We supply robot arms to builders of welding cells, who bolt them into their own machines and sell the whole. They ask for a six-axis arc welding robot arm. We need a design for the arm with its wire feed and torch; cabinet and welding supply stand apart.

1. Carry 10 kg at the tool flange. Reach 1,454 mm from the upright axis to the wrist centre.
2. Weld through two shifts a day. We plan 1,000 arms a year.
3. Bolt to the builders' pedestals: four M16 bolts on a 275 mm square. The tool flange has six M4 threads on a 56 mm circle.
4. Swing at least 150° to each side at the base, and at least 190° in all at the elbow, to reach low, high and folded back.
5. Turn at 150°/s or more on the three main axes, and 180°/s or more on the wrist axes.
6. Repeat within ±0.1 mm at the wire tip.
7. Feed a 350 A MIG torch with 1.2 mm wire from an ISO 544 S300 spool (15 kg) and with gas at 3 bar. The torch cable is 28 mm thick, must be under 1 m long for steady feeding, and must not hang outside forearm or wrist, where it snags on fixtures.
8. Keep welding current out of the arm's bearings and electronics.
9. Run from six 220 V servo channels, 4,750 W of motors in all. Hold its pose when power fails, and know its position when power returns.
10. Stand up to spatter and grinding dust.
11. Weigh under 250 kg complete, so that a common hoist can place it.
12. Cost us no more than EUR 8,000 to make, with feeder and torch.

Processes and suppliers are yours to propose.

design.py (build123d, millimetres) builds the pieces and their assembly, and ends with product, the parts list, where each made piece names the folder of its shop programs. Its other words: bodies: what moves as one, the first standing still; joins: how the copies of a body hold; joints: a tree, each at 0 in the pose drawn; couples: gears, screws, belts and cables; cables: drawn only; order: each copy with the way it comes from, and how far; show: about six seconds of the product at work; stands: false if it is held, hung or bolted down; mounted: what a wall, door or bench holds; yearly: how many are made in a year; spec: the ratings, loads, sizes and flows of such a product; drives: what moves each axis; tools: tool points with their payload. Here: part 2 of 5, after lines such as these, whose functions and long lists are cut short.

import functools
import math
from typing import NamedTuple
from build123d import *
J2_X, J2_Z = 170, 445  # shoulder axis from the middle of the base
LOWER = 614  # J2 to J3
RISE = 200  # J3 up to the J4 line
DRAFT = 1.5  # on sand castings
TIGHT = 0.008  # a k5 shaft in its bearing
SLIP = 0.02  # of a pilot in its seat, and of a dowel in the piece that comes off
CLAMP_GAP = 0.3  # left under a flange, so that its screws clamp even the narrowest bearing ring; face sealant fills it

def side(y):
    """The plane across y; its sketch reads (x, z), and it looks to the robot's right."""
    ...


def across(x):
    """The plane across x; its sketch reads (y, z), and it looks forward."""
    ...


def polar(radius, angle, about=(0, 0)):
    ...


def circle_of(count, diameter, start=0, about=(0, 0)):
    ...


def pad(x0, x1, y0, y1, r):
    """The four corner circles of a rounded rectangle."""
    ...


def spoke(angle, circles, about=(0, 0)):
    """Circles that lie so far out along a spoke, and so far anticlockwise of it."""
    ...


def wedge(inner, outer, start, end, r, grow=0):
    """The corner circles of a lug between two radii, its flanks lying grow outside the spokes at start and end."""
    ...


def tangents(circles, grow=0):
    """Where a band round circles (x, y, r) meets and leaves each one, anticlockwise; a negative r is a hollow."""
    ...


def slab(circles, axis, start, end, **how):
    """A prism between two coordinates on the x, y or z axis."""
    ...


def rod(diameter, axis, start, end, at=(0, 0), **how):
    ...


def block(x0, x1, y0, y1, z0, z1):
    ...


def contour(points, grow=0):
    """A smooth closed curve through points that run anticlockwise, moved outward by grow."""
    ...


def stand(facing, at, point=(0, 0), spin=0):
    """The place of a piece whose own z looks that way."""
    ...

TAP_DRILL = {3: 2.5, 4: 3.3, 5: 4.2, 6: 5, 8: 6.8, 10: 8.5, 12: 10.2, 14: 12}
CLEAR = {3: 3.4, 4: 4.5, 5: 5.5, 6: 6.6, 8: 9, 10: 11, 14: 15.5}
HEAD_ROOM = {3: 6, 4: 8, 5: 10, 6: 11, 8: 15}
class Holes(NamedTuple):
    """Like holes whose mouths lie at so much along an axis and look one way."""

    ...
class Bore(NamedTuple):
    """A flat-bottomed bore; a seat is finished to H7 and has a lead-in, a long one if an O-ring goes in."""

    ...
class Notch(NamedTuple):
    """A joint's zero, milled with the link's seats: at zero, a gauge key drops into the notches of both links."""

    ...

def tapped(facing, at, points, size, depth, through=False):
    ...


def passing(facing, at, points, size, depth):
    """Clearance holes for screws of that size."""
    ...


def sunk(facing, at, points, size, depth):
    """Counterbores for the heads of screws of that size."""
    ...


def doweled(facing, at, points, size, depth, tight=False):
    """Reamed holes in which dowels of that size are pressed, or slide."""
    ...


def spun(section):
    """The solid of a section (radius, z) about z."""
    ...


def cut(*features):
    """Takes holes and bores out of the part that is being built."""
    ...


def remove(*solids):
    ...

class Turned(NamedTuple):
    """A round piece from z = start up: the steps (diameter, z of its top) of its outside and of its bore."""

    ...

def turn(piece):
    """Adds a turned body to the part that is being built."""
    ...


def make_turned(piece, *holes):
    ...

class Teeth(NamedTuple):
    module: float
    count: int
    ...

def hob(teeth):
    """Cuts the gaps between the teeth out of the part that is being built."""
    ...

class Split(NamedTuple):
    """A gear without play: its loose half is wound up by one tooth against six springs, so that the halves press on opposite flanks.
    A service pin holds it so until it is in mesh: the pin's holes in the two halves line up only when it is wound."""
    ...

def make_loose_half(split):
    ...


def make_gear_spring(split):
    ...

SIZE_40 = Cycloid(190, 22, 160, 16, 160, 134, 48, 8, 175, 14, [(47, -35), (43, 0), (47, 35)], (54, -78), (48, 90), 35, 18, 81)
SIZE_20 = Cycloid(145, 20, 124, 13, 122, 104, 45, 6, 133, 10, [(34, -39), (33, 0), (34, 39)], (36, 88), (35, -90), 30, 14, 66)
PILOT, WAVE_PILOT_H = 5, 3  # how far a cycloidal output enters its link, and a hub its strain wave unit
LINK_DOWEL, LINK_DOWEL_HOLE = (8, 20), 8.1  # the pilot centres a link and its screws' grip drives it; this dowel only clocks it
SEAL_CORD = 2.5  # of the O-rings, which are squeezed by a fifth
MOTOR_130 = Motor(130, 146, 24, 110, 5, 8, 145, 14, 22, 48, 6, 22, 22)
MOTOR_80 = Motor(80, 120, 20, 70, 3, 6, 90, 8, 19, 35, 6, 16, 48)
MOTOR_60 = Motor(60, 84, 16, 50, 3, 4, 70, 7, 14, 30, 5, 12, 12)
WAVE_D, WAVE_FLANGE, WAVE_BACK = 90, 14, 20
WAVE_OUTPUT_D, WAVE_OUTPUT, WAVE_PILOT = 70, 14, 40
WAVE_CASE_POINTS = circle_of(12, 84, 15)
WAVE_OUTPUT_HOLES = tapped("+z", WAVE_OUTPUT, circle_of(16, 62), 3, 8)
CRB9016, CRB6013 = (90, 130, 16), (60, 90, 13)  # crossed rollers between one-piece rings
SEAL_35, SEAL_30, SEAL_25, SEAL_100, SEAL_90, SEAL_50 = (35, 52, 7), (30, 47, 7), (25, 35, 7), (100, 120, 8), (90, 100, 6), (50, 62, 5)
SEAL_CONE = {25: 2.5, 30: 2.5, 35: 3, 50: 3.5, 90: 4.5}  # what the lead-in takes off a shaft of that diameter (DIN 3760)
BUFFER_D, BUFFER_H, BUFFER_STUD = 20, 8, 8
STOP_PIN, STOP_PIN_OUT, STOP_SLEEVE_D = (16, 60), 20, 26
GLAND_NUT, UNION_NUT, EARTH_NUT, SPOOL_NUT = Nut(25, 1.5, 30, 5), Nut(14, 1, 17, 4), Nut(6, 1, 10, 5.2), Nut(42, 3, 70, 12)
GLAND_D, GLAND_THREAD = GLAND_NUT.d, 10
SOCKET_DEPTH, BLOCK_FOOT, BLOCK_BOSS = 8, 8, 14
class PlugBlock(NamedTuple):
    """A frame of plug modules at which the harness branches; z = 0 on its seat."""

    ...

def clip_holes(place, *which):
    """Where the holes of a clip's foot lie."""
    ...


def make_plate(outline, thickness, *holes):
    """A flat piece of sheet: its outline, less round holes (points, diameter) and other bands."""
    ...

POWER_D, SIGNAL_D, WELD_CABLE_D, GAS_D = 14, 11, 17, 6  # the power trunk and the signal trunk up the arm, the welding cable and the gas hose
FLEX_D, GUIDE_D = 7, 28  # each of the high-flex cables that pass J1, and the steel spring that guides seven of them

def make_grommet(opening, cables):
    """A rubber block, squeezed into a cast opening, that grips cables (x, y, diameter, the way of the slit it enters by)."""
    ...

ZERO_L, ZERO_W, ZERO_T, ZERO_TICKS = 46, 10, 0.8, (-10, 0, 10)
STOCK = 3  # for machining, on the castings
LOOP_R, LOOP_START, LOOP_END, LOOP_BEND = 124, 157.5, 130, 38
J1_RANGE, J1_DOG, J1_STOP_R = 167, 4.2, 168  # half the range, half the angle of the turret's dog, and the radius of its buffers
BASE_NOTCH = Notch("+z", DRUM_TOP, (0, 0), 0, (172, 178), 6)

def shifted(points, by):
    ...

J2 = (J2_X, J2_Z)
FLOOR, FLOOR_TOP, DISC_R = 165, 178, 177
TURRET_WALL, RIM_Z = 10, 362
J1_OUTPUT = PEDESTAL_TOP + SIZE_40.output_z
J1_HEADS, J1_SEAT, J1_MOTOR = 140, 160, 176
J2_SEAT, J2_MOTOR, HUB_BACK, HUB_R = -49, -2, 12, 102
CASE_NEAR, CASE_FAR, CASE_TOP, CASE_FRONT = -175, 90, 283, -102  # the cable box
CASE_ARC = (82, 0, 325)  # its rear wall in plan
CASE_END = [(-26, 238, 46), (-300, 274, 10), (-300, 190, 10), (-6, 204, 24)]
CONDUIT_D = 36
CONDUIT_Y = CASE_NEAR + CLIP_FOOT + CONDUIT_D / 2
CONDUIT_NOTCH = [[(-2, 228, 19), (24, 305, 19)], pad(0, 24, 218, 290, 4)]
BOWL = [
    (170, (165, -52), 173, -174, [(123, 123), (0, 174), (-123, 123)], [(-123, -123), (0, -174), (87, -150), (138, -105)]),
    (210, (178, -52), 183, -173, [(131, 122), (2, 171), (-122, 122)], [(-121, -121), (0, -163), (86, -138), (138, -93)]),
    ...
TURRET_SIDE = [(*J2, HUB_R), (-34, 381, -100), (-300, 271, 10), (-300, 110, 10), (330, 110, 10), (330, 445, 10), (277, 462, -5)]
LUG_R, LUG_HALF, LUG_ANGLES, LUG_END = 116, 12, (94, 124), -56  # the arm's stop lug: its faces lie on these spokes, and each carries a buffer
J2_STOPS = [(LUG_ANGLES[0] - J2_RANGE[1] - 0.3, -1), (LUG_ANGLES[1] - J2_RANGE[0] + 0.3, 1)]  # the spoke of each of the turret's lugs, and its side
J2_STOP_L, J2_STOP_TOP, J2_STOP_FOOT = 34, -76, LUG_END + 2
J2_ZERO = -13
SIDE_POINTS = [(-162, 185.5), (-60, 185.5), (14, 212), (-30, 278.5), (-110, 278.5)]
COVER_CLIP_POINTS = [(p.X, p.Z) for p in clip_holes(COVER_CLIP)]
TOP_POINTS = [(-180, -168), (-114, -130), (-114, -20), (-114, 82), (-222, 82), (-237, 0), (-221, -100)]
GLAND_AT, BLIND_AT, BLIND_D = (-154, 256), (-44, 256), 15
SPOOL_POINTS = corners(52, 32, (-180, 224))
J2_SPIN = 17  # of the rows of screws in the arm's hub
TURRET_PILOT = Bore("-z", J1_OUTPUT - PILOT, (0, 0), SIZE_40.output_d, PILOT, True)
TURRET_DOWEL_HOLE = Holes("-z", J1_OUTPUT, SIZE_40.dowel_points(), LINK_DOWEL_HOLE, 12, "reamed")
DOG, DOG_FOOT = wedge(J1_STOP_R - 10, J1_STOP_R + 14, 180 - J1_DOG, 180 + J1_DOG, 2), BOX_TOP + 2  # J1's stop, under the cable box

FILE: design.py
DOG_HOLES = [
    tapped(facing, 0, [(J1_STOP_R, (DOG_FOOT + FLOOR) / 2)], 6, BUFFER_STUD + 1)._replace(frame=Rot(0, 0, 180 + way * J1_DOG))
    for facing, way in (("+y", 1), ("-y", -1))
]
TURRET_NOTCHES = [Notch("-z", FLOOR, (0, 0), 0, BASE_NOTCH.radii, 1.5), Notch("-y", J2_SEAT, J2, J2_ZERO, (99, 105), 6)]
# Three M12 eye bolts, round the robot's centre of mass, lift it
LIFTING_HOLES = [tapped("+z", z, [at], 12, 22) for at, z in (((J2_X, -4), J2_Z + HUB_R - 3), ((-70, -124), CASE_TOP), ((-50, 138), CASE_TOP - 8))]
LIFTING_FACES = [Holes("+z", holes.at + 6, holes.points, 30, 6, "sunk") for holes in LIFTING_HOLES]
TURRET_POCKET = Bore("+z", J1_SEAT, (0, 0), 116, J1_SEAT - J1_HEADS)
TURRET_RING_SEAT = Bore("+z", J1_SEAT, (0, 0), TURRET_POCKET.d + 7, 0.8 * SEAL_CORD)
J1_PLATE_D = 162
FLOOR_SLOT, LEAD_WINDOW = pad(-143, -111, -46, 46, 12), pad(26, 72, 225, 262, 12)
FLOOR_GROMMET, WALL_GROMMET = FLOOR + 5, CASE_FRONT - 15
# The seven cables of a harness loop: where each lies in its spring, outward and toward the bend's middle, and where it comes up through the floor
FLOOR_ROWS = (-133, -122)
STRANDS = [
    (polar(FLEX_D * (angle is not None), angle or 0), (FLOOR_ROWS[row], y))
    for angle, row, y in ((300, 0, 35), (240, 1, 35), (0, 0, 25), (180, 1, 25), (None, 0, 15), (60, 0, 5), (120, 1, 5))
]
FLOOR_CABLES = [  # the servo cables on the far side; the gas hose and the six welding cores on the near side
    (x, way * y, GAS_D if (way, k) == (-1, 0) else FLEX_D, 180 * (x == FLOOR_ROWS[0])) for way in (1, -1) for k, (_, (x, y)) in enumerate(STRANDS)
]
WINDOW_CABLES = [(58, 252, 9, 90), (58, 236, 7, -90), (40, 252, 9, 90), (40, 236, 7, -90)]  # power and encoder leads of J1, then of J2
# Both blocks stand on bosses on the floor of the cable box, and are wired through its top opening
BLOCK_SEAT, TURRET_BLOCK, TERMINAL_BLOCK = 189, (-195, 8), (-145, -100)
TURRET_PLUGS = PlugBlock(38, 124, 24, [(0, -48), (0, 41)], [
    *(("+z", (8 if x == FLOOR_ROWS[0] else -8, y), FLEX_D) for (_, (x, _)), y in zip(STRANDS, (18, 14, 3, -1, -12, -27, -16))),  # from the base
    *(("+z", (-8 if d > FLEX_D else 8, y - TURRET_BLOCK[1]), d) for y, _, d, _ in WINDOW_CABLES),
    ("-y", (-8, 12), POWER_D), ("-y", (9.5, 12), SIGNAL_D), ("+z", (-8, -34), 4),  # to the elbow, and the lower arm's earth
])
WELD_TERMINAL = PlugBlock(46, 32, 82, [(-14, 0), (14, 0)], [
    *(("+y", at, FLEX_D) for at in ((14, 27), (1, 33), (14, 40), (1, 46), (1, 59), (14, 53))),
    ("-y", (GLAND_AT[0] - TERMINAL_BLOCK[0], GLAND_AT[1] - BLOCK_SEAT), WELD_CABLE_D),
], keyed=False)
TURRET_BLOCK_HOLES = tapped("+z", BLOCK_SEAT, shifted(TURRET_PLUGS.screws, TURRET_BLOCK) + shifted(WELD_TERMINAL.screws, TERMINAL_BLOCK), 4, 10)
# The loops' moving ends are clipped under the turret, and screwed from the motor well
TURRET_CLIPS = [Rot(0, 0, way * LOOP_END) * stand("-z", FLOOR, (LOOP_R, 0), -90 * way) for way in (1, -1)]
TURRET_CLIP_HOLES = passing("+z", FLOOR_TOP + 2, [(p.X, p.Y) for place in TURRET_CLIPS for p in clip_holes(place, 1, 2)], 4, FLOOR_TOP + 2 - FLOOR)
TURRET_THROAT = Bore("+z", J1_HEADS, (0, 0), 42, J1_HEADS - J1_OUTPUT + 1)
TURRET_OUTPUT_HOLES = passing("+z", J1_HEADS, SIZE_40.output_points(), 14, J1_HEADS - J1_OUTPUT)
TURRET_J1_HOLES = tapped("+z", J1_SEAT, MOTOR_130.points(), 8, 18)
TURRET_TOP_HOLES = tapped("+z", CASE_TOP, TOP_POINTS, 4, 8)
TURRET_GREASE_HOLE = tapped("+z", J2_Z + HUB_R - 3, [(J2_X, -27)], 8, 12)
TURRET_GREASE_WAY = Holes("+z", TURRET_GREASE_HOLE.at, TURRET_GREASE_HOLE.points, TAP_DRILL[8], 44)
TURRET_GREASE_FACE = Holes("+z", J2_Z + HUB_R, TURRET_GREASE_HOLE.points, 13, 3, "sunk")
TURRET_SEAT = Bore("-y", J2_SEAT, J2, SIZE_40.spigot_d, SIZE_40.spigot_h + 1, True, ring=True)
TURRET_CASE_HOLES = tapped("-y", J2_SEAT, SIZE_40.case_points(J2), 8, 16)
# These holes also hold the casting on the mill
TURRET_HUB_TIES = Holes("-y", J2_SEAT, [SIZE_40.case_points(J2)[k] for k in (0, 3, 4, 7, 8, 15)], TAP_DRILL[8], HUB_BACK - J2_SEAT, through=True)
TURRET_WELL_HOLES = tapped("-z", FLOOR, [polar(124, a) for a in (20, 70, 115)], 8, FLOOR_TOP - FLOOR, True)  # plugged, for the harness lies below
TURRET_DRAINS = Holes("-z", FLOOR, [(-190, -90), (-200, 65)], CLEAR[6], 26, through=True)
TURRET_SIDE_HOLES = tapped("-y", CASE_NEAR, SIDE_POINTS, 4, 9)
MOTOR_RECESS, SPOOL_SEAT = (J2_X - 67, J2_X + 67, J2_Z - 67, J2_Z + 67, 20), (-246, -136, 190, 302, 11)
TURRET_MOTOR_PILOT = Bore("+y", J2_MOTOR, J2, MOTOR_130.pilot_d, 6, True)
TURRET_SEAL_SEAT = Bore("+y", TURRET_MOTOR_PILOT.floor, J2, SEAL_35[1], SEAL_35[2], True)
TURRET_SEAL_LIP = Bore("+y", TURRET_SEAL_SEAT.floor, J2, 42, 8)
TURRET_J2_HOLES = tapped("+y", J2_MOTOR, MOTOR_130.points(J2), 8, 18)
TURRET_SPOOL_HOLES = tapped("+y", CASE_FAR, SPOOL_POINTS, 8, 14, True)


def j2_stop(angle, way, start, end, half=LUG_HALF + 1, r=3):
    """A rectangle on the track of the arm's lug, from and to so far beyond that spoke."""
    return spoke(angle, pad(LUG_R - half, LUG_R + half, *sorted((way * start, way * end)), r), J2)


def j2_stop_face(angle, way):
    """What is milled away before the face of a lug."""
    return j2_stop(angle, way, -28, BUFFER_H, 23, 10)


def bowl(wall=0):
    wires = []
    for z, crease, front, rear, far, near in BOWL:
        ring, points = [crease, (front, 0), *far, (rear, 0), *near], []
        for k, (x, y) in enumerate(ring):
            before, after = ring[k - 1], ring[(k + 1) % len(ring)]
            inward = Vector(before[1] - after[1], after[0] - before[0]).normalized() if y else Vector(-math.copysign(1, x), 0)
            points.append(Vector(x, y, z) + inward * wall * (1.1 if k else 1.4))
        lean = (points[1] - points[0]).normalized()
        wires.append(Wire([
            Edge.make_spline(points[:2], [Vector(2 * lean.X, lean.Y) * 45, Vector(0, 45)], parameters=[0, 1], scale=False),
            Edge.make_spline(points[1:6], [Vector(0, 135), Vector(0, -135)], parameters=[0, 1, 2, 3, 4], scale=False),
            Edge.make_spline([*points[5:], points[0]], [Vector(0, -65), points[0] - points[-1]], parameters=[0, 2, 4, 5.3, 6.3, 7.3], scale=False),
        ]))
    return Solid.make_loft(wires)


def both_ways(circles, near, far, grow=0, draft=DRAFT, edge=(0, 0)):
    """A band drawn from the parting at y = 0 out to both sides."""
    return slab(circles, "y", 0, near, grow=grow, draft=draft, edge=edge[0]) + slab(circles, "y", 0, far, grow=grow, draft=draft, edge=edge[1])


def cable_box(wall=0, near=CASE_NEAR - STOCK, far=CASE_FAR + STOCK):
    foot = [(x, z - 3, r) for x, z, r in CASE_END[2:]]  # sunk into the disc
    outline = both_ways(CASE_END[:2] + foot, near, far, grow=4 - wall, draft=1.2)
    return outline & rod(2 * (CASE_ARC[2] - wall), "z", 320, 174 + wall, CASE_ARC[:2], edge=24 - wall)


@functools.cache
def turret_shell():
    """The turret as cast, without its core."""
    with BuildPart() as shell:
        add(bowl())
        add(both_ways(TURRET_SIDE, -190, 190), mode=Mode.INTERSECT)
        remove(slab([(HUB_BACK + 16, RIM_Z + 16, 16), (300, RIM_Z + 4, 10), (300, 600, 10), (HUB_BACK + 10, 600, 10)], "x", -200, 400))
        add(slab([(0, 0, DISC_R), (-60, 0, DISC_R)], "z", FLOOR, FLOOR_TOP, edge=3))
        add(spun([(0, TURRET_PILOT.at - STOCK), (74, TURRET_PILOT.at - STOCK), (104, FLOOR), (0, FLOOR)]))
        add(spun([(0, FLOOR_TOP - 4), (DISC_R, FLOOR_TOP - 4), (DISC_R - 17, FLOOR_TOP + 28), (0, FLOOR_TOP + 28)]))  # the bowl flares out to the disc's rim
        add(cable_box())
        x, z, r = CASE_END[3]
        add(rod(2 * r + 36, "y", CASE_NEAR + 27, CASE_NEAR + 3, (x, z - 3), draft=36) & block(x, 60, -200, 0, FLOOR_TOP - 4, z + 16))  # blend round the box's nose
        add(slab(pad(-46, 46, FLOOR, 245, 6), "y", DISC_R - 15, DISC_R, draft=3))  # pad for the rating plate
        add([slab(j2_stop(*stop, BUFFER_H - 2, BUFFER_H + J2_STOP_L), "y", -40, J2_STOP_TOP, draft=2, edge=2) for stop in J2_STOPS])
        add(slab(DOG, "z", FLOOR + 1, DOG_FOOT))
        remove(
            rod(SIZE_40.spigot_d - 8, "y", -60, TURRET_SEAT.floor - STOCK, J2, draft=3, edge=3),
            rod(124, "y", -40, TURRET_SEAT.floor + 10, J2, draft=3, edge=3),
        )
    return shell.part


@functools.cache
def turret_room():
    """The motor well and the inside of the cable box."""
    with BuildPart() as well:
        add(bowl(TURRET_WALL))
        add(block(CASE_FRONT, 300, -200, 200, FLOOR_TOP, 400), mode=Mode.INTERSECT)
        remove(slab([(250, 338, 12), (300, 500, 10), (84, 500, 10), (90, 342, 16)], "y", -100, HUB_BACK))  # the shoulder's hub
        remove(slab(j2_stop(*J2_STOPS[1], -14, BUFFER_H + J2_STOP_L + 4, 16), "y", -100, -30))  # root of the rear stop
        remove(slab(pad(-200, 34, -200, -116, 6), "z", 100, CASE_TOP + 20))  # the wall of the conduit's duct
    with BuildPart() as room:
        add([well.part, slab(MOTOR_130.outline(), "z", 260, 380, grow=2)])  # with the J1 motor's way in
        add(rod(196, "z", FLOOR_TOP + 1, J1_SEAT - 4, draft=30) - rod(J1_PLATE_D + 2, "z", J1_SEAT - 5, J1_SEAT + STOCK))
        add(rod(TURRET_POCKET.d - 2 * STOCK, "z", J1_SEAT + 5, J1_HEADS + STOCK, edge=3))
        inside = cable_box(13, CASE_NEAR - 25, CASE_FAR - 14)
        add(inside & (block(-300, CASE_FRONT - 18, -300, 300, 100, 400) + block(-300, 100, -300, -126, 100, 400)))
        add(  # top opening
            slab(pad(-300, CASE_FRONT - 18, CASE_NEAR + 14, CASE_FAR - 14, 8), "z", 260, 310) & rod(2 * (CASE_ARC[2] - 13), "z", 260, 310, CASE_ARC[:2])
        )
        add([slab(FLOOR_SLOT, "z", FLOOR_GROMMET, 215), slab(FLOOR_SLOT, "z", 150, 215, grow=-2.5)])  # harness from the base
        add(slab(LEAD_WINDOW, "x", -130, -90))  # leads to the J1 and J2 motors
        add([slab(notch, "y", CONDUIT_Y + CONDUIT_D / 2 + 1, CASE_NEAR - 25) for notch in CONDUIT_NOTCH])
        remove([rod(28, "z", 320, holes.at - 36, holes.points[0], edge=5) for holes in LIFTING_HOLES[1:]])
        remove([rod(BLOCK_BOSS, "z", FLOOR, holes.at, point) for holes in (TURRET_BLOCK_HOLES, TURRET_CLIP_HOLES) for point in holes.points])
    return room.part


def make_turret():
    with BuildPart() as turret:
        add(turret_shell())
        remove(turret_room())
        remove(rod(210, "z", 100, TURRET_PILOT.at), rod(J1_PLATE_D + 3, "z", J1_SEAT, J1_SEAT + STOCK))  # output and motor faces
        remove(block(-300, CASE_FRONT - 2, -200, 200, CASE_TOP, 320), block(-300, 60, -200, CASE_NEAR, 100, 320))  # cover faces
        remove(slab(pad(*SPOOL_SEAT), "y", CASE_FAR, 200))
        remove(rod(SIZE_40.flange_d + 16, "y", -80, J2_SEAT, J2), slab(pad(*MOTOR_RECESS), "y", J2_MOTOR, 30))
        remove([slab(j2_stop_face(*stop), "y", J2_STOP_FOOT, -80) for stop in J2_STOPS], [notch.solid() for notch in TURRET_NOTCHES])
        cut(TURRET_PILOT, TURRET_DOWEL_HOLE, *DOG_HOLES, TURRET_TOP_HOLES, *LIFTING_FACES, *LIFTING_HOLES)
        cut(TURRET_POCKET, TURRET_RING_SEAT, TURRET_THROAT, TURRET_OUTPUT_HOLES, TURRET_J1_HOLES)
        cut(TURRET_SEAT, TURRET_CASE_HOLES, TURRET_HUB_TIES, TURRET_WELL_HOLES, TURRET_DRAINS, TURRET_SIDE_HOLES)
        cut(TURRET_MOTOR_PILOT, TURRET_SEAL_SEAT, TURRET_SEAL_LIP, TURRET_J2_HOLES, TURRET_SPOOL_HOLES)
        cut(TURRET_GREASE_FACE, TURRET_GREASE_HOLE, TURRET_GREASE_WAY, TURRET_BLOCK_HOLES, TURRET_CLIP_HOLES)
    return turret.part


J1_PLATE_T = J1_MOTOR - J1_SEAT
J1_PLATE = Turned(
    -4,
    [(TURRET_POCKET.d - 0.1, 0), (J1_PLATE_D, J1_PLATE_T)],
    [(42, J1_PLATE_T - 6 - SEAL_35[2]), (SEAL_35[1], J1_PLATE_T - 6), (MOTOR_130.pilot_d, J1_PLATE_T)],
)
J1_PLATE_HOLES = passing("+z", J1_PLATE_T, MOTOR_130.points(), 8, J1_PLATE_T)
J1_VENT, J1_VENT_Z = tapped("+z", J1_PLATE_T, [(-71, 0)], 6, 8), 5  # lets air and old grease out, by way of a plugged cross hole
J1_VENT_PLUG = tapped("-x", -J1_PLATE_D / 2, [(0, J1_VENT_Z)], 6, 8)
J1_VENT_WAYS = [
    Holes("-x", J1_VENT_PLUG.at, J1_VENT_PLUG.points, TAP_DRILL[6], 46),
    Holes("-z", J1_PLATE.start, [(-38, 0)], TAP_DRILL[6], J1_VENT_Z - J1_PLATE.start),
]
PIPE_L, PIPE_THREAD = 120, 6
PIPE_HOLE = tapped("+z", PIPE_L, [(0, 0)], 6, 8)


def make_j1_motor_plate():
    """Closes the grease room over the output screws and holds the input seal."""
    return make_turned(J1_PLATE, J1_PLATE_HOLES, *J1_VENT_WAYS, J1_VENT_PLUG, J1_VENT)


def make_grease_pipe():
    """Brings J1's outlet up beside the motor, where a drain hose can be screwed in; z = 0 on the plate."""
    return make_turned(Turned(-PIPE_THREAD, [(6, 0), (10, PIPE_L)], [(3.5, PIPE_L)]), PIPE_HOLE)


def make_floor_grommet():
    return make_grommet(FLOOR_SLOT, FLOOR_CABLES)


def make_wall_grommet():
    return make_grommet(LEAD_WINDOW, WINDOW_CABLES)


COVER_T = 2
PANEL_T = 6


def make_side_cover():
    outline = [CASE_END[0], (-187, 280, 3), (-166, 204, 24), CASE_END[3]]
    return make_plate(outline, COVER_T, (SIDE_POINTS + COVER_CLIP_POINTS, CLEAR[4]), ([GLAND_AT], GLAND_D + 0.4), ([BLIND_AT], BLIND_D))


def make_top_cover():
    outline = [(-110, 86, 4), (-229, 86, 4), (*CASE_ARC[:2], CASE_ARC[2] - 1), (-191, -170, 4), (-110, -170, 4)]
    return make_plate(outline, COVER_T, (TOP_POINTS, CLEAR[4]))


def make_cover_panel():
    """The raised middle of the top cover, which stiffens it."""
    return make_plate([(-140, 60, 12), (-212, 56, 16), (-208, -48, 20), (-140, -56, 12)], PANEL_T)


def make_gland():
    """z = 0 on the cover."""
    with BuildPart() as gland:
        turn(Turned(-GLAND_THREAD, [(GLAND_D, 0), (34, 8), (30, 22), (24, 26)], [(WELD_CABLE_D + 1, 26)], 1))
    return gland.part


def make_blind_grommet():
    with BuildPart() as grommet:
        turn(Turned(-COVER_T - 2, [(BLIND_D + 1.6, -COVER_T), (BLIND_D, 0), (BLIND_D + 3, 1.5)]))
    return grommet.part


SPOOL_AT, SPOOL_Y, SPOOL_R, SPOOL_W = (-190, 380), 165, 158, 124
SPOOL_HOLES = tapped("-z", 0, circle_of(4, 32, 45), 8, 18)
SPOOL_CASE_POINTS = shifted(SPOOL_HOLES.points, SPOOL_AT)
BRACKET_T, BRACKET_R = 8, 14
SPOOL_BRACKET_X, SPOOL_BRACKET_Z = (-226, -140), (193, 280, 418)  # its edges; its foot, step and top
SPOOL_OUTLET = (-40, 172, 56)
# The spindle takes an ISO 544 S300 spool: 103 wide, with a bore of 50.5 or more, and a 10 mm drive hole 44.5 from its axis
SPINDLE_D, SPINDLE_SEAT, SPINDLE_END, S300_W, S300_BORE, DRIVE_PIN = 50, 6, 122, 103, 51.5, (0, -44.5)
SPINDLE_THREAD = SPINDLE_SEAT + S300_W - 5


def make_spool_bracket():
    """A cranked strap from the cable box up to the spool."""
    (foot, step, top), mid = SPOOL_BRACKET_Z, BRACKET_T / 2
    with BuildPart() as bracket:
        with BuildSketch(across(SPOOL_BRACKET_X[0])):
            with BuildLine():
                FilletPolyline((CASE_FAR + mid, foot), (CASE_FAR + mid, step), (SPOOL_Y - mid, step), (SPOOL_Y - mid, top), radius=BRACKET_R + mid)
                offset(amount=mid, side=Side.BOTH, kind=Kind.INTERSECTION)
            make_face()
        extrude(amount=SPOOL_BRACKET_X[1] - SPOOL_BRACKET_X[0])
        add(block(-300, 0, 0, 300, foot, top), mode=Mode.INTERSECT)
        cut(passing("-y", CASE_FAR, SPOOL_POINTS, 8, BRACKET_T), passing("+y", SPOOL_Y, SPOOL_CASE_POINTS, 8, BRACKET_T))
    return bracket.part


def make_spool_case():
    """With its braked spindle, its drive pin and the outlet for the wire; z = 0 on the bracket."""
    with BuildPart() as case:
        add(rod(2 * SPOOL_R, "z", SPOOL_W, 0, edge=10))
        x, y, z = SPOOL_OUTLET
        add(rod(24, "y", -y, 10 - SPOOL_R, (x, z)))
        add(rod(2 * SPOOL_R + 1, "z", SPOOL_W - 3, SPOOL_W - 5))  # bead for the lid
        remove(rod(2 * SPOOL_R - 6, "z", SPOOL_W, 3, edge=7))
        turn(Turned(3, [(110, SPINDLE_SEAT), (SPINDLE_D, SPINDLE_THREAD), (SPOOL_NUT.d, SPINDLE_END)], edge=1))
        add(rod(9, "z", SPINDLE_SEAT, SPINDLE_SEAT + 15, DRIVE_PIN, edge=2))
        remove(rod(10, "y", -y, -100, (x, z)))
        cut(SPOOL_HOLES)
    return case.part


def make_wire_spool():
    """With 15 kg of wire; z = 0 on its inner flange."""
    with BuildPart() as spool:
        turn(Turned(0, [(300, 4), (280, S300_W - 4), (300, S300_W)], [(S300_BORE, S300_W)]))
        cut(Holes("-z", 0, [DRIVE_PIN], 10, 20, "sunk"))
    return spool.part


def make_spool_lid():
    with BuildPart() as lid:
        add(rod(2 * SPOOL_R + 6, "z", SPOOL_W - 8, SPOOL_W + 3, edge=4))
        remove(rod(2 * SPOOL_R + 0.2, "z", SPOOL_W - 8, SPOOL_W), rod(2 * SPOOL_R + 1.2, "z", SPOOL_W - 2.9, SPOOL_W - 5.1))
    return lid.part


# ---------------------------------------------------------------- lower arm
J3 = (0, LOWER)
ARM_INNER, ARM_PARTING, ARM_WALL = -80, -96, 5
ARM_FLOOR, ARM_BOX = -94, (215, 410)  # the floor is thick under the windows, and thin between these heights
ARM_J2_R, ARM_J3_R = 94, 71
ARM_OUTLINE = [(0, 0, ARM_J2_R), (386, 318, -396), (*J3, ARM_J3_R), (257, 305, 400)]
# The crowned outer face: z, the x and y of its ridge, and how far it falls 75 mm to each side
CROWN = [(-110, 0, -119, 1), (0, 0, -127, 3), (150, -45, -147, 14), (300, -70, -153, 20), (450, -48, -146, 15), (614, 0, -124, 3), (700, 0, -117, 1)]
J2_OUTPUT, J2_HEADS = J2_SEAT - SIZE_40.output_z, -117
J3_SEAT = -52
J3_OUTPUT, J3_HEADS = J3_SEAT - SIZE_20.output_z, -113
J3_SPIN = -7  # of the rows of screws in the upper hub
ARM_WINDOWS = [[(0, 0, 82), (-56, 138, 29)], [(*J3, 60), (-44, 480, 28)]]
ELBOW_LUG_R = 89
ARM_FLANK = math.degrees(math.asin((tangents(ARM_OUTLINE)[2][0][1] - LOWER) / ARM_J3_R))  # the way that the straight face under J3 looks
J3_ZERO, J3_ZERO_R = ARM_FLANK - math.degrees(math.atan2(ZERO_L / 2, ARM_J3_R)), math.hypot(ZERO_L / 2, ARM_J3_R)
ARM_LUGS = [wedge(LUG_R - LUG_HALF, LUG_R + LUG_HALF, *LUG_ANGLES, 3, 2), [(0, LOWER - r, 11) for r in (ELBOW_LUG_R, ELBOW_LUG_R + 15)]]  # of J2 and J3
ARM_EARS = [pad(10, 54, 88, 124, 4), pad(4, 54, LOWER - 122, LOWER - 80, 4)]  # on the front edge, beside the lugs
LUG_FACES = [(angle, way) for angle, way in zip(LUG_ANGLES, (-1, 1))]
ARM_BUFFER_HOLES = [
    tapped(facing, 0, [(LUG_R, LUG_END - BUFFER_D / 2 - 1)], 6, BUFFER_STUD + 2)._replace(frame=Rot(0, -angle, 0))
    for facing, angle in zip(("-z", "+z"), LUG_ANGLES)
]
ARM_NOTCHES = [
    Notch("+y", ARM_INNER, centre, angle, (r - 1, r + 3), 8) for centre, angle, r in (((0, 0), J2_ZERO, ARM_J2_R), (J3, J3_ZERO, J3_ZERO_R))
]
CLAMPS, CLAMP_SEAT, CLAMP_SPAN = [(-66, 200), (-68, 404)], -151, 32
ARM_GATE = 1.5 - ARM_J2_R  # the flat where the runner is cut off
ARM_FACES = 198, 152  # the diameters to which the hubs are faced
ARM_RECESSES = [Bore("+y", ARM_INNER, (0, 0), SIZE_40.barrel_d + 4, 12), Bore("+y", ARM_INNER, J3, SIZE_20.barrel_d + 4, 12)]
ARM_PILOTS = [Bore("+y", J2_OUTPUT + PILOT, (0, 0), SIZE_40.output_d, PILOT, True), Bore("+y", J3_OUTPUT + PILOT, J3, SIZE_20.output_d, PILOT, True)]
ARM_RELIEFS = [Bore("+y", pilot.floor, pilot.centre, 36, 1) for pilot in ARM_PILOTS]  # where the grinding wheel runs out
ARM_J2_HOLES = passing("+y", J2_OUTPUT, SIZE_40.output_points(J2_SPIN), 14, J2_OUTPUT - J2_HEADS)
ARM_J3_HOLES = passing("+y", J3_OUTPUT, SIZE_20.output_points(J3_SPIN, J3), 10, J3_OUTPUT - J3_HEADS)
ARM_DOWEL_HOLES = Holes("+y", J2_OUTPUT, SIZE_40.dowel_points(J2_SPIN) + SIZE_20.dowel_points(J3_SPIN, J3), LINK_DOWEL_HOLE, 12, "reamed")
# The output screws are drawn to 75 kN (M14) and 45 kN (M10): 285 MPa under their washers, of the 700 that ductile iron bears
ARM_FLOORS = [Bore("-y", -150, (0, 0), 165, 150 + J2_HEADS), Bore("-y", -150, J3, 121, 150 + J3_HEADS)]
ARM_GREASE_HOLES = [
    tapped("-y", J2_HEADS, [polar(SIZE_40.grease_port[0], SIZE_40.grease_port[1] + J2_SPIN)], 8, J2_OUTPUT - J2_HEADS, True),
    tapped("-y", J3_HEADS, [polar(SIZE_20.grease_port[0], SIZE_20.grease_port[1] + J3_SPIN, J3)], 8, J3_OUTPUT - J3_HEADS, True),
]
ARM_CLAMP_HOLES = tapped("-y", CLAMP_SEAT, [(x + way * CLAMP_SPAN / 2, z) for x, z in CLAMPS for way in (-1, 1)], 5, 16, True)
ARM_CLIPS = [stand("-y", ARM_FLOOR, at, 90) for at in ((-58, 176), (-52, 450))]  # they grip the conduit inside each window
ARM_CLIP_HOLES = passing("+y", ARM_INNER + 2, [(p.X, p.Z) for place in ARM_CLIPS for p in clip_holes(place)], 4, ARM_INNER + 2 - ARM_FLOOR)
ARM_DRAINS = passing("+y", ARM_INNER + 2, [(-40, 140), (-72, 136), (-36, 496), (-58, 494)], 6, ARM_INNER + 2 - ARM_FLOOR)
ARM_EARTH_FACE = Holes("-y", ARM_FLOOR - 4, [(-64, 108)], 20, 2, "sunk")  # on a boss, and left bare of paint
ARM_EARTH_HOLE = tapped("-y", ARM_EARTH_FACE.at + ARM_EARTH_FACE.depth, ARM_EARTH_FACE.points, 6, 9)


def crown(wall=0):
    wires = []
    for z, x, y, fall in CROWN:
        reach = 170
        drop = min(fall * (reach / 75) ** 2, 88)
        rear, front = Vector(x - reach, y + wall + drop, z), Vector(x + reach, y + wall + drop, z)
        back = Wire.make_polygon([front, (front.X, -20, z), (rear.X, -20, z), rear], close=False)
        wires.append(Wire([Edge.make_three_point_arc(rear, (x, y + wall, z), front), *back.edges()]))
    return Solid.make_loft(wires)


def clamp_pad(x, z):
    return pad(x - 24, x + 24, z - 12, z + 12, 6)


@functools.cache
def arm_shell():
    """The lower arm as cast, without its core."""
    with BuildPart() as shell:
        add(slab(ARM_OUTLINE, "y", ARM_PARTING, -170, draft=DRAFT))
        add(crown(), mode=Mode.INTERSECT)
        fillet(shell.faces().filter_by(GeomType.BSPLINE).sort_by(SortBy.AREA)[-1].edges(), 5)
        add(slab(ARM_OUTLINE, "y", ARM_PARTING, ARM_INNER + 2, draft=DRAFT, edge=2))
        add([both_ways(ear, -9, 9, draft=2, edge=(2, 2)).moved(Pos(0, ARM_INNER - 7, 0)) for ear in ARM_EARS])
        add([slab(lug, "y", ARM_INNER, LUG_END, draft=1, edge=1) for lug in ARM_LUGS])
        add([slab(clamp_pad(*at), "y", CLAMP_SEAT + 14, CLAMP_SEAT - 2, draft=3) for at in CLAMPS])
        remove([rod(bore.d - 8, "y", ARM_INNER + 4, bore.floor + STOCK, bore.centre, draft=3, edge=3) for bore in ARM_RECESSES + ARM_PILOTS])
    return shell.part

@functools.cache
def arm_room():
    """The harness duct, which opens by a window beside each hub."""
    with BuildPart() as room:
        add(slab(ARM_OUTLINE, "y", -170, ARM_INNER + 2 - ARM_WALL, grow=-ARM_WALL - 2, edge=5))
        thin = [(ARM_INNER, ARM_BOX[0] + 35), (ARM_INNER, ARM_BOX[1] - 35), (ARM_FLOOR, ARM_BOX[1]), (ARM_FLOOR, LOWER), (-170, LOWER), (-170, 0)]
        with BuildSketch(across(0)):
            Polygon(*thin, (ARM_FLOOR, 0), (ARM_FLOOR, ARM_BOX[0]), align=None)
        extrude(amount=200, both=True, mode=Mode.INTERSECT)
        add(crown(ARM_WALL + 1), mode=Mode.INTERSECT)
        add(block(-200, 200, -200, 0, 50, LOWER - 38), mode=Mode.INTERSECT)
        add([slab(window, "y", -175, -108, grow=1.5, draft=DRAFT) for window in ARM_WINDOWS])
        remove(rod(16, "y", ARM_INNER, ARM_EARTH_FACE.at, *ARM_EARTH_FACE.points))
        remove(
            rod(184, "y", ARM_INNER, -103),
            rod(160, "y", ARM_INNER, J2_HEADS - STOCK),
            rod(170, "y", ARM_INNER, J2_HEADS - STOCK) - block(-200, 200, -200, 0, 50, 200),
        )
        remove(
            rod(140, "y", ARM_INNER, -103, J3),
            rod(116, "y", ARM_INNER, J3_HEADS - STOCK, J3),
            rod(126, "y", ARM_INNER, J3_HEADS - STOCK, J3) - block(-200, 200, -200, 0, 0, LOWER - 38),
        )
    return room.part


def make_lower_arm():
    with BuildPart() as arm:
        add(arm_shell())
        remove(arm_room())
        remove([rod(d, "y", ARM_INNER, ARM_INNER + 5, recess.centre) for d, recess in zip(ARM_FACES, ARM_RECESSES)])
        remove(block(-30, 30, -150, -60, -110, ARM_GATE), [slab(clamp_pad(*at), "y", CLAMP_SEAT, -170, grow=2) for at in CLAMPS])
        for angle, way in LUG_FACES:
            remove(slab(spoke(angle, pad(LUG_R - 18, LUG_R + 18, *sorted((0, 8 * way)), 1)), "y", ARM_INNER + 2, LUG_END + 1))
        remove([notch.solid() for notch in ARM_NOTCHES])
        cut(*ARM_RECESSES, *ARM_PILOTS, *ARM_RELIEFS, ARM_J2_HOLES, ARM_J3_HOLES, ARM_DOWEL_HOLES, *ARM_FLOORS, *ARM_GREASE_HOLES)
        cut(ARM_CLAMP_HOLES, ARM_CLIP_HOLES, ARM_DRAINS, *ARM_BUFFER_HOLES, ARM_EARTH_FACE, ARM_EARTH_HOLE)
    return arm.part


CLAMP_L, CLAMP_W, CLAMP_H, CLAMP_EAR = 44, 22, 22, 15
CLAMP_SLOT = WELD_CABLE_D - 0.8  # it squeezes the cable's jacket
CLAMP_HOLES = passing("+y", CLAMP_H, [(-CLAMP_SPAN / 2, 0), (CLAMP_SPAN / 2, 0)], 5, CLAMP_H)
CLAMP_HEADS = sunk("+y", CLAMP_H, CLAMP_HOLES.points, 5, CLAMP_H - CLAMP_EAR)
CLAMP_OUTLINE = [(CLAMP_L / 2 - 1, 1, 1), (CLAMP_L / 2 - 6, CLAMP_H - 6, 6), (6 - CLAMP_L / 2, CLAMP_H - 6, 6), (1 - CLAMP_L / 2, 1, 1)]


def make_cable_clamp():
    """A saddle over the welding cable, which runs along z; y = 0 on the arm."""
    with BuildPart() as clamp:
        add(slab(CLAMP_OUTLINE, "z", -CLAMP_W / 2, CLAMP_W / 2))
        with BuildSketch():
            SlotOverall(2 * CLAMP_SLOT, CLAMP_SLOT, rotation=90)
        extrude(amount=CLAMP_W, both=True, mode=Mode.SUBTRACT)
        cut(CLAMP_HOLES, CLAMP_HEADS)
    return clamp.part


# ---------------------------------------------------------------- elbow
J4 = (0, RISE)
J3_RANGE = (-75, 145)  # forearm down, up
WEB = [(0, 0, 78), (48, -73, 12), (229, 120, 16), (200, 200, 20), (122, 200, 20), (50, 126, -44)]
WEB_NEAR, WEB_FAR, J3_MOTOR = -46, 26, -8
WEB_POCKET = [(100, 8, 12), (208, 118, 8), (112, 106, 12), (84, 66, 10)]
BARREL_D, BARREL_REAR, BARREL_FRONT, BARREL_FLAT = 156, 95, 247, 52
J4_WHEEL, J4_PINION = Teeth(1.5, 80, 204, 220), Teeth(1.5, 54, 204, 214)
J4_SPLIT = Split(J4_PINION, J4_WHEEL.end, 25, 21, 1.4, 8, 4, 11.6, 14, 1.5, (3, 25, 90), (4, 32))  # 82 N a spring: no play up to 15 N m at J4
J4_OFFSET = J4_WHEEL.module * (J4_WHEEL.count + J4_PINION.count) / 2
J4_DRIVE = (J4_OFFSET, RISE)
LOBE_REAR, LOBE_FRONT, J4_WAVE, J4_MOTOR = 166, 231, 190, 154
J4_EARS = [polar(55, a) for a in (60, 105, -105, -60)]
LOBE = [(J4_OFFSET, RISE, 54), (J4_OFFSET + 27.5, RISE + 47.5, 9), (*J4, 77), (J4_OFFSET + 27.5, RISE - 47.5, 9)]
HOOD_SEAT = -88
# The flare under the hood, on the web and at the hood's seat
FLARE_FOOT = [(135, 78), (190, 92), (234, 136), (244, 205), (234, 271), (165, 287), (102, 277), (92, 200), (100, 122)]
FLARE_TOP = [(135, 126), (180, 126), (220, 144), (241, 205), (228, 266), (165, 285), (104, 274), (94, 200), (104, 138)]
HOOD_POINTS, HOOD_LIP_POINTS = [(212, 232), (209, 189), (152, 142), (112, 152)], [(230, 203)]
J3_STOPS = [polar(ELBOW_LUG_R, a) for a in (-90 - J3_RANGE[0] + 16, 270 - J3_RANGE[1] - 16)]  # hardened pins in polyurethane sleeves
REAR_COVER_POINTS = [(37, RISE + 40), (-22, RISE + 55), (-60, RISE), (-22, RISE - 55), (37, RISE - 40)]
ELBOW_BLOCK, BARREL_WALL = (-52, 231), 12
ELBOW_PLUGS = PlugBlock(24, 54, 64, [(0, -18), (0, 2)], [  # every socket faces the hood's opening
    ("-x", (12, 13), POWER_D), ("-x", (-11, 13), SIGNAL_D),  # the trunks
    *(("-x", at, d) for at, d in (((16, 43), 8), ((1, 43), 7), ((-14, 43), 6), ((-14, 29), 6), ((1, 29), 7))),  # J3, J4 and the feeder
    *(("-x", (z, 57), 5) for z in (19.5, 6.5, -6.5, -19.5)),  # J5 and J6
], from_behind=True)
ELBOW_BLOCK_POINTS = shifted(ELBOW_PLUGS.screws, ELBOW_BLOCK)
FEEDER_BRACKET_POINTS = [(-32, 56), (-6, 62), (20, 62), (46, 56)]
J4_RING_POINTS, J4_ZERO = circle_of(12, 140, 0), 255
ELBOW_SEAT = Bore("-y", J3_SEAT, (0, 0), SIZE_20.spigot_d, SIZE_20.spigot_h + 1, True, ring=True)
ELBOW_CASE_HOLES = tapped("-y", J3_SEAT, SIZE_20.case_points(), 6, 18)
# These holes hold the casting on the mill
ELBOW_HUB_TIES = Holes("-y", J3_SEAT, SIZE_20.case_points()[7::3], TAP_DRILL[6], WEB_FAR + 2 - J3_SEAT, through=True)
ELBOW_STOP_HOLES = doweled("-y", J3_SEAT, J3_STOPS, STOP_PIN[0], STOP_PIN[1] - STOP_PIN_OUT + 1, tight=True)
ELBOW_HOOD_HOLES = [tapped("-y", HOOD_SEAT, HOOD_POINTS, 5, 10), tapped("-y", HOOD_SEAT, HOOD_LIP_POINTS, 4, 9.5)]
J3_RECESS, BRACKET_SEAT = (-43, 43, -43, 43, 12), (-72, 70, 42, 92, 11)
ELBOW_MOTOR_PILOT = Bore("+y", J3_MOTOR, (0, 0), MOTOR_80.pilot_d, 4, True)
ELBOW_SEAL_SEAT = Bore("+y", ELBOW_MOTOR_PILOT.floor, (0, 0), SEAL_30[1], SEAL_30[2], True)
ELBOW_SEAL_LIP = Bore("+y", ELBOW_SEAL_SEAT.floor, (0, 0), 36, 8)
ELBOW_MOTOR_HOLES = tapped("+y", J3_MOTOR, MOTOR_80.points(), 6, 14)
ELBOW_GREASE_HOLE = tapped("-z", -83, [(26, -28)], 8, 15)
ELBOW_GREASE_WAY = Holes("-z", ELBOW_GREASE_HOLE.at, ELBOW_GREASE_HOLE.points, TAP_DRILL[8], 68)
J4_ROOM_END = J4_WHEEL.end + 3
GEAR_WINDOW = pad(J4_OFFSET - 15, J4_OFFSET + 22, RISE - 34, RISE + 34, 14)  # the split pinion's service pin is drawn out here
GEAR_COVER_T = 6
GEAR_COVER_POINTS = [(y, RISE + way * z) for y, z in ((66, 58), (J4_OFFSET + 27.5, 47.5)) for way in (-1, 1)]
GEAR_COVER_SEAT = [(*J4, -BARREL_D / 2 - 1), *((y, RISE + z, 10) for y, z in ((60, -66), (160, -66), (160, 66), (60, 66)))]
ELBOW_GEAR_COVER_HOLES = tapped("+x", LOBE_FRONT, GEAR_COVER_POINTS, 4, 8)
J4_GREASE_HOLES = tapped("+z", GEAR_COVER_T, [(J4_OFFSET + 8, RISE + z) for z in (-24, 24)], 6, GEAR_COVER_T, True)  # in and out
LEAD_WAY = (128, 160, 17)  # out of the cable room, on the far side
# Power and encoder leads of J3, then of J4, the feeder's lead and the gas hose
WAY_CABLES = [(*polar(9.5, a, LEAD_WAY), d, a) for a, d in ((0, 8), (300, 7), (60, 6), (120, 6), (180, 7), (240, GAS_D))]
ELBOW_BRACKET_HOLES = tapped("+y", WEB_FAR, FEEDER_BRACKET_POINTS, 6, 14)
J4_BEARING, REAR_FACE_D, LOBE_FACE = 227, 160, (BARREL_FLAT + 1, 166, RISE - 80, RISE + 80, 9)
ELBOW_BEARING_SEAT = Bore("+x", BARREL_FRONT, J4, CRB9016[1] + SLIP, BARREL_FRONT - J4_BEARING, True)
ELBOW_SHOULDER = Bore("+x", J4_BEARING, J4, 124.5, 8)
ELBOW_REAR_SEAL = Bore("+x", 201, J4, SEAL_90[1], SEAL_90[2] + 1, True)
ELBOW_THROAT = Bore("+x", ELBOW_REAR_SEAL.floor, J4, SEAL_90[0] + 4, 12)
ELBOW_RING_HOLES = tapped("+x", BARREL_FRONT, [(y, RISE + z) for y, z in J4_RING_POINTS], 4, 11)
ELBOW_DRIVE_SEAT = Bore("-x", LOBE_REAR, J4_DRIVE, 92, 28, True)
ELBOW_DRIVE_HOLES = tapped("-x", LOBE_REAR, [(J4_OFFSET + y, RISE + z) for y, z in J4_EARS], 5, 11)
ELBOW_TUBE_SEAT = Bore("-x", BARREL_REAR, J4, 92, BARREL_WALL, True)  # centres the guide tube's flange
ELBOW_COVER_HOLES = tapped("-x", BARREL_REAR, REAR_COVER_POINTS, 5, BARREL_WALL, True)
ELBOW_BLOCK_HOLES = [passing("-x", BARREL_REAR, ELBOW_BLOCK_POINTS, 4, BARREL_WALL), sunk("-x", BARREL_REAR, ELBOW_BLOCK_POINTS, 4, 4.5)]
ELBOW_NOTCHES = [Notch("-y", J3_SEAT, (0, 0), J3_ZERO, (75.5, 80), 4), Notch("+x", BARREL_FRONT, J4, J4_ZERO, (77.5, 81), 6)]


@functools.cache
def elbow_shell():
    """The elbow as cast, without its cores."""
    with BuildPart() as shell:
        add(both_ways(WEB, WEB_NEAR, WEB_FAR + 2, edge=(9, 3)))
        add(rod(152, "y", 0, J3_SEAT - STOCK, draft=DRAFT))
        for x, z in J3_STOPS:
            add(both_ways([(x, z, 16), (0.7 * x, 0.7 * z, 20)], J3_SEAT - STOCK, 6))
        add(both_ways(pad(186, 220, RISE + 56, RISE + 99, 4), -36, 6, edge=(2, 2)))  # pad on top of the barrel
        add(rod(BARREL_D, "x", BARREL_REAR - STOCK, BARREL_FRONT + STOCK, J4) - block(0, LOBE_REAR, BARREL_FLAT, 200, 0, 400))
        add(slab(LOBE, "x", LOBE_REAR - STOCK, LOBE_FRONT + STOCK, edge=3))
        flare = [(12, FLARE_FOOT, 0), (0, FLARE_FOOT, 1.5), (WEB_NEAR + 2, FLARE_FOOT, 0), (HOOD_SEAT - 2, FLARE_TOP, 0)]
        add(Solid.make_loft([side(y) * contour(points, grow) for y, points, grow in flare], ruled=True))
        remove(rod(SIZE_20.spigot_d - 8, "y", -60, ELBOW_SEAT.floor - STOCK, draft=3, edge=3), slab(pad(*J3_RECESS), "y", WEB_FAR + 3, 1, grow=-2, draft=2))
        remove(rod(70, "y", -45, ELBOW_SEAT.floor + 12, draft=3, edge=3))  # grease room
    return shell.part


@functools.cache
def elbow_room():
    """The cable room, the gear room and the way in from the hood."""
    with BuildPart() as room:
        add(Solid.extrude(side(-58) * Face(contour(FLARE_TOP, -11)), (0, -60, 0)))
        remove(rod(BARREL_D, "x", 183, 260, J4), [rod(16, "y", -40, -120, p) for p in HOOD_POINTS + HOOD_LIP_POINTS])
        cable_room = rod(BARREL_D - 16, "x", BARREL_REAR + BARREL_WALL, 183, J4) - block(0, 300, BARREL_FLAT - 6, 200, 0, 400)
        add(cable_room - [rod(16, "y", -30, -120, p) for p in HOOD_POINTS])
        add([
            rod(ELBOW_TUBE_SEAT.d - 2 * STOCK, "x", BARREL_REAR - 30, 150, J4),
            rod(94, "x", 195, 210, J4),
            rod(130, "x", ELBOW_REAR_SEAL.at, 221, J4),
            rod(119, "x", 220, BARREL_FRONT + 30, J4),
        ])
        add([rod(87, "x", LOBE_REAR - 30, 198, J4_DRIVE), rod(93, "x", 196, J4_ROOM_END, J4_DRIVE, edge=1)])
        add(slab(GEAR_WINDOW, "x", J4_WHEEL.end, LOBE_FRONT + 15))
        add(slab(pad(HOOD_SEAT - 8, -37, RISE - 40, RISE + 61, 4), "x", BARREL_REAR + BARREL_WALL, 174))  # plug block
        add(slab([LEAD_WAY], "y", 20, 75))
    return room.part


def elbow_pocket():
    """Lightens the web from the far side."""
    return slab(WEB_POCKET, "y", WEB_FAR + 25, WEB_NEAR + 8, grow=1, draft=DRAFT, edge=5) - rod(BARREL_D, "x", 0, 260, J4)


def make_elbow():
    with BuildPart() as elbow:
        add(elbow_shell())
        remove(elbow_room(), elbow_pocket())
        remove(rod(214, "y", J3_SEAT, -70), block(60, 260, -120, HOOD_SEAT, 100, 320))  # reducer and hood faces
        remove(slab(pad(*BRACKET_SEAT), "y", WEB_FAR, 40), slab(pad(*J3_RECESS), "y", J3_MOTOR, 40))
        remove(
            block(BARREL_FRONT, 300, -120, 120, 100, 320),
            rod(REAR_FACE_D, "x", 60, BARREL_REAR, J4),
            slab(pad(*LOBE_FACE), "x", LOBE_REAR - 10, LOBE_REAR),
            slab(GEAR_COVER_SEAT, "x", LOBE_FRONT, LOBE_FRONT + 10),
        )
        remove([notch.solid() for notch in ELBOW_NOTCHES])
        cut(ELBOW_SEAT, ELBOW_CASE_HOLES, ELBOW_HUB_TIES, ELBOW_STOP_HOLES, *ELBOW_HOOD_HOLES, ELBOW_GEAR_COVER_HOLES, ELBOW_TUBE_SEAT)
        cut(ELBOW_MOTOR_PILOT, ELBOW_SEAL_SEAT, ELBOW_SEAL_LIP, ELBOW_MOTOR_HOLES, ELBOW_BRACKET_HOLES, ELBOW_GREASE_WAY, ELBOW_GREASE_HOLE)
        cut(
            ELBOW_BEARING_SEAT, ELBOW_SHOULDER, ELBOW_REAR_SEAL, ELBOW_THROAT, ELBOW_RING_HOLES, ELBOW_DRIVE_SEAT, ELBOW_DRIVE_HOLES,
            ELBOW_COVER_HOLES, *ELBOW_BLOCK_HOLES,
        )
    return elbow.part


def make_j4_gear_cover():
    lower_rear, upper_rear, lower_ear, upper_ear = ((*point, 7) for point in GEAR_COVER_POINTS)
    outline = [(*J4_DRIVE, 52), upper_ear, upper_rear, (*J4, -BARREL_D / 2 - 2), lower_rear, lower_ear]
    return make_plate(outline, GEAR_COVER_T, (GEAR_COVER_POINTS, CLEAR[4]), (J4_GREASE_HOLES.points, J4_GREASE_HOLES.d))


def make_elbow_grommet():
    return make_grommet([LEAD_WAY], WAY_CABLES)


# The hood's outline at four depths, from its seat outward; its snout is cut off square at the mouth
HOOD = [
    (HOOD_SEAT + 2, [(56, 86), (108, 132), (160, 124), (220, 143), (241, 205), (227, 266), (162, 286), (94, 274), (66, 208), (20, 122)]),
    (-118, [(55, 88), (104, 135), (150, 131), (198, 150), (217, 207), (205, 261), (153, 282), (95, 271), (67, 207), (21, 121)]),
    (-142, [(51, 92), (95, 139), (128, 149), (160, 169), (176, 212), (170, 253), (138, 271), (99, 261), (73, 204), (26, 117)]),
    (-156, [(44, 99), (82, 146), (106, 168), (124, 188), (137, 216), (137, 239), (122, 249), (104, 238), (83, 196), (33, 111)]),
]
HOOD_WALL, HOOD_EAR, HOOD_LIP = 4.5, 12, 8
MOUTH, MOUTH_ANGLE = (57, 136.5), 54
HOOD_OPENING = [(186, 172, 10), (186, 252, 10), (124, 252, 14), (124, 180, 14)]
HOOD_SCREWS = [(HOOD_POINTS, 5, HOOD_EAR), (HOOD_LIP_POINTS, 4, HOOD_LIP)]
HOOD_HOLES = [passing("+y", HOOD_SEAT, points, size, ear) for points, size, ear in HOOD_SCREWS]
HOOD_HEADS = [sunk("-y", top, points, size, HOOD_SEAT - top - ear) for top, (points, size, ear) in zip((-160, -122), HOOD_SCREWS)]
HOOD_FLOOR = HOOD_SEAT - 4
HOOD_CLIP = stand("-y", HOOD_FLOOR, polar(27, MOUTH_ANGLE, MOUTH), MOUTH_ANGLE)  # it grips the conduit's end
HOOD_CLIP_HOLES = passing("+y", HOOD_SEAT, [(p.X, p.Z) for p in clip_holes(HOOD_CLIP, 0, 1)], 4, HOOD_SEAT - HOOD_FLOOR)


def beyond_mouth(depth=0):
    return Pos(MOUTH[0], HOOD_SEAT, MOUTH[1]) * Rot(0, -MOUTH_ANGLE, 0) * Rot(0, 0, 2) * block(-100, -depth, -100, 20, -60, 60)


@functools.cache
def hood_shell():
    return Solid.make_loft([side(y) * contour(points) for y, points in HOOD])


@functools.cache
def hood_room():
    inside = [(HOOD_FLOOR, -HOOD_WALL - 1), (-116, -HOOD_WALL - 0.5), (-138.5, -HOOD_WALL + 0.5), (-151, -2.5)]
    with BuildPart() as room:
        add(Solid.make_loft([side(y) * contour(points, grow) for (y, grow), (_, points) in zip(inside, HOOD)]))
        remove([rod(HEAD_ROOM[size] + 7, "y", -80, -170, p) for points, size, _ in HOOD_SCREWS for p in points])
        add(slab(HOOD_OPENING, "y", HOOD_SEAT - 6, HOOD_SEAT + 22, draft=3))
    return room.part


def make_hood():
    with BuildPart() as hood:
        add(hood_shell())
        remove(hood_room(), beyond_mouth(), block(0, 300, HOOD_SEAT, 0, 0, 400))
        cut(*HOOD_HOLES, *HOOD_HEADS, HOOD_CLIP_HOLES)
    return hood.part


# The pieces of the J4 axis are drawn about their own z, which is the elbow's x
FOREARM_REAR, FOREARM_SEAT = 256, 259
J4_BORE, J4_SCREWS = 64, circle_of(12, 75, 15)
J4_RING = Turned(243, [(CRB9016[1] - 0.05, BARREL_FRONT + CLAMP_GAP), (150, 255)], [(110, 255 - SEAL_100[2]), (SEAL_100[1], 255)])
J4_RING_HOLES = [passing("+z", 255, J4_RING_POINTS, 4, 8), Holes("+z", 255, J4_RING_POINTS, 7.5, 4.2, "sunk")]
J4_JOINT = J4_BEARING + 6  # where gear and shaft face each other inside the bearing
J4_SHAFT = Turned(J4_JOINT + CLAMP_GAP, [(CRB9016[0] + TIGHT, J4_BEARING + CRB9016[2]), (SEAL_100[0], FOREARM_SEAT)], [(J4_BORE, FOREARM_SEAT)])
# Shaft, bearing and gear are pressed, pinned and screwed together on the bench; the pin also clocks the forearm
J4_TIES, J4_PIN, J4_DOWEL = circle_of(2, 75), [polar(37.5, 90)], (4, 40)
J4_SHAFT_L = FOREARM_SEAT - J4_SHAFT.start
J4_DOWEL_GRIP = 5  # the pin is pressed into so much of the shaft, and slides in the rest
J4_SHAFT_HOLES = [
    passing("+z", FOREARM_SEAT, J4_SCREWS, 5, J4_SHAFT_L), passing("+z", FOREARM_SEAT, J4_TIES, 4, J4_SHAFT_L), sunk("+z", FOREARM_SEAT, J4_TIES, 4, 4.5),
    doweled("+z", FOREARM_SEAT, J4_PIN, J4_DOWEL[0], J4_SHAFT_L - J4_DOWEL_GRIP),
]
J4_DOWEL_SEAT = doweled("+z", J4_SHAFT.start + J4_DOWEL_GRIP, J4_PIN, J4_DOWEL[0], J4_DOWEL_GRIP, tight=True)._replace(through=True)
J4_GEAR = Turned(
    190,
    [(SEAL_90[0], J4_WHEEL.start), (J4_WHEEL.tip_d, J4_WHEEL.end), (100, J4_BEARING), (CRB9016[0] - SLIP, J4_JOINT)],
    [(J4_BORE, J4_JOINT)],
    cones=(SEAL_CONE[SEAL_90[0]], 0),
)
J4_GEAR_HOLES = [
    passing("+z", J4_JOINT, J4_SCREWS, 5, J4_JOINT - J4_GEAR.start), tapped("+z", J4_JOINT, J4_TIES, 4, 11), doweled("+z", J4_JOINT, J4_PIN, J4_DOWEL[0], 9),
]
J4_PINION_BLANK = Turned(
    J4_PINION.start - WAVE_PILOT_H,
    [(WAVE_PILOT - SLIP, J4_PINION.start), (J4_PINION.tip_d, J4_PINION.end), (J4_SPLIT.land, J4_SPLIT.end + 2.6)],
    [(16, J4_SPLIT.end + 2.6)],
)
J4_PINION_HOLES = [
    passing("+z", J4_PINION.end, WAVE_OUTPUT_HOLES.points, 3, J4_PINION.end - J4_PINION.start), sunk("+z", J4_PINION.end, WAVE_OUTPUT_HOLES.points, 3, 3.5),
    J4_SPLIT.pin_hole("+z", J4_PINION.end, J4_PINION.end - J4_PINION.start),
]


def make_j4_bearing_ring():
    return make_turned(J4_RING, *J4_RING_HOLES)


def make_j4_hollow_shaft():
    return make_turned(J4_SHAFT, *J4_SHAFT_HOLES, J4_DOWEL_SEAT)


def make_j4_gear():
    with BuildPart() as gear:
        turn(J4_GEAR)
        hob(J4_WHEEL)
        cut(*J4_GEAR_HOLES)
    return gear.part


def make_j4_pinion():
    with BuildPart() as pinion:
        turn(J4_PINION_BLANK)
        hob(J4_PINION)
        remove(J4_SPLIT.pockets(-1), J4_SPLIT.ring_groove())
        cut(*J4_PINION_HOLES)
    return pinion.part


def make_j4_loose_half():
    return make_loose_half(J4_SPLIT)


def make_j4_gear_spring():
    return make_gear_spring(J4_SPLIT)


J4_PLATE_FRONT = J4_WAVE - WAVE_FLANGE
J4_PLATE_OUTLINE = [(0, 0, 46.5), (*J4_EARS[0], 7), (*J4_EARS[1], 7), (0, 0, 46.5), (*J4_EARS[2], 7), (*J4_EARS[3], 7)]
J4_PLATE_SPIGOT = ELBOW_DRIVE_SEAT.d - 0.04
J4_PLATE_RECESS = Bore("+z", J4_PLATE_FRONT, (0, 0), WAVE_OUTPUT_D, 7, True)
J4_PLATE_THROAT = Bore("+z", J4_PLATE_RECESS.floor, (0, 0), SEAL_25[0] + 5, 12)
J4_PLATE_PILOT = Bore("-z", J4_MOTOR, (0, 0), MOTOR_60.pilot_d, 4, True)
J4_PLATE_SEAL = Bore("-z", J4_PLATE_PILOT.floor, (0, 0), SEAL_25[1], SEAL_25[2], True)  # keeps the grease from the motor's brake and encoder
J4_PLATE_WAVE_HOLES = tapped("+z", J4_PLATE_FRONT, WAVE_CASE_POINTS, 3, 8)
J4_PLATE_MOTOR_HOLES = tapped("-z", J4_MOTOR, MOTOR_60.points(), 4, 10.5)
J4_PLATE_EAR_HOLES = passing("-z", J4_MOTOR, J4_EARS, 5, LOBE_REAR - J4_MOTOR)
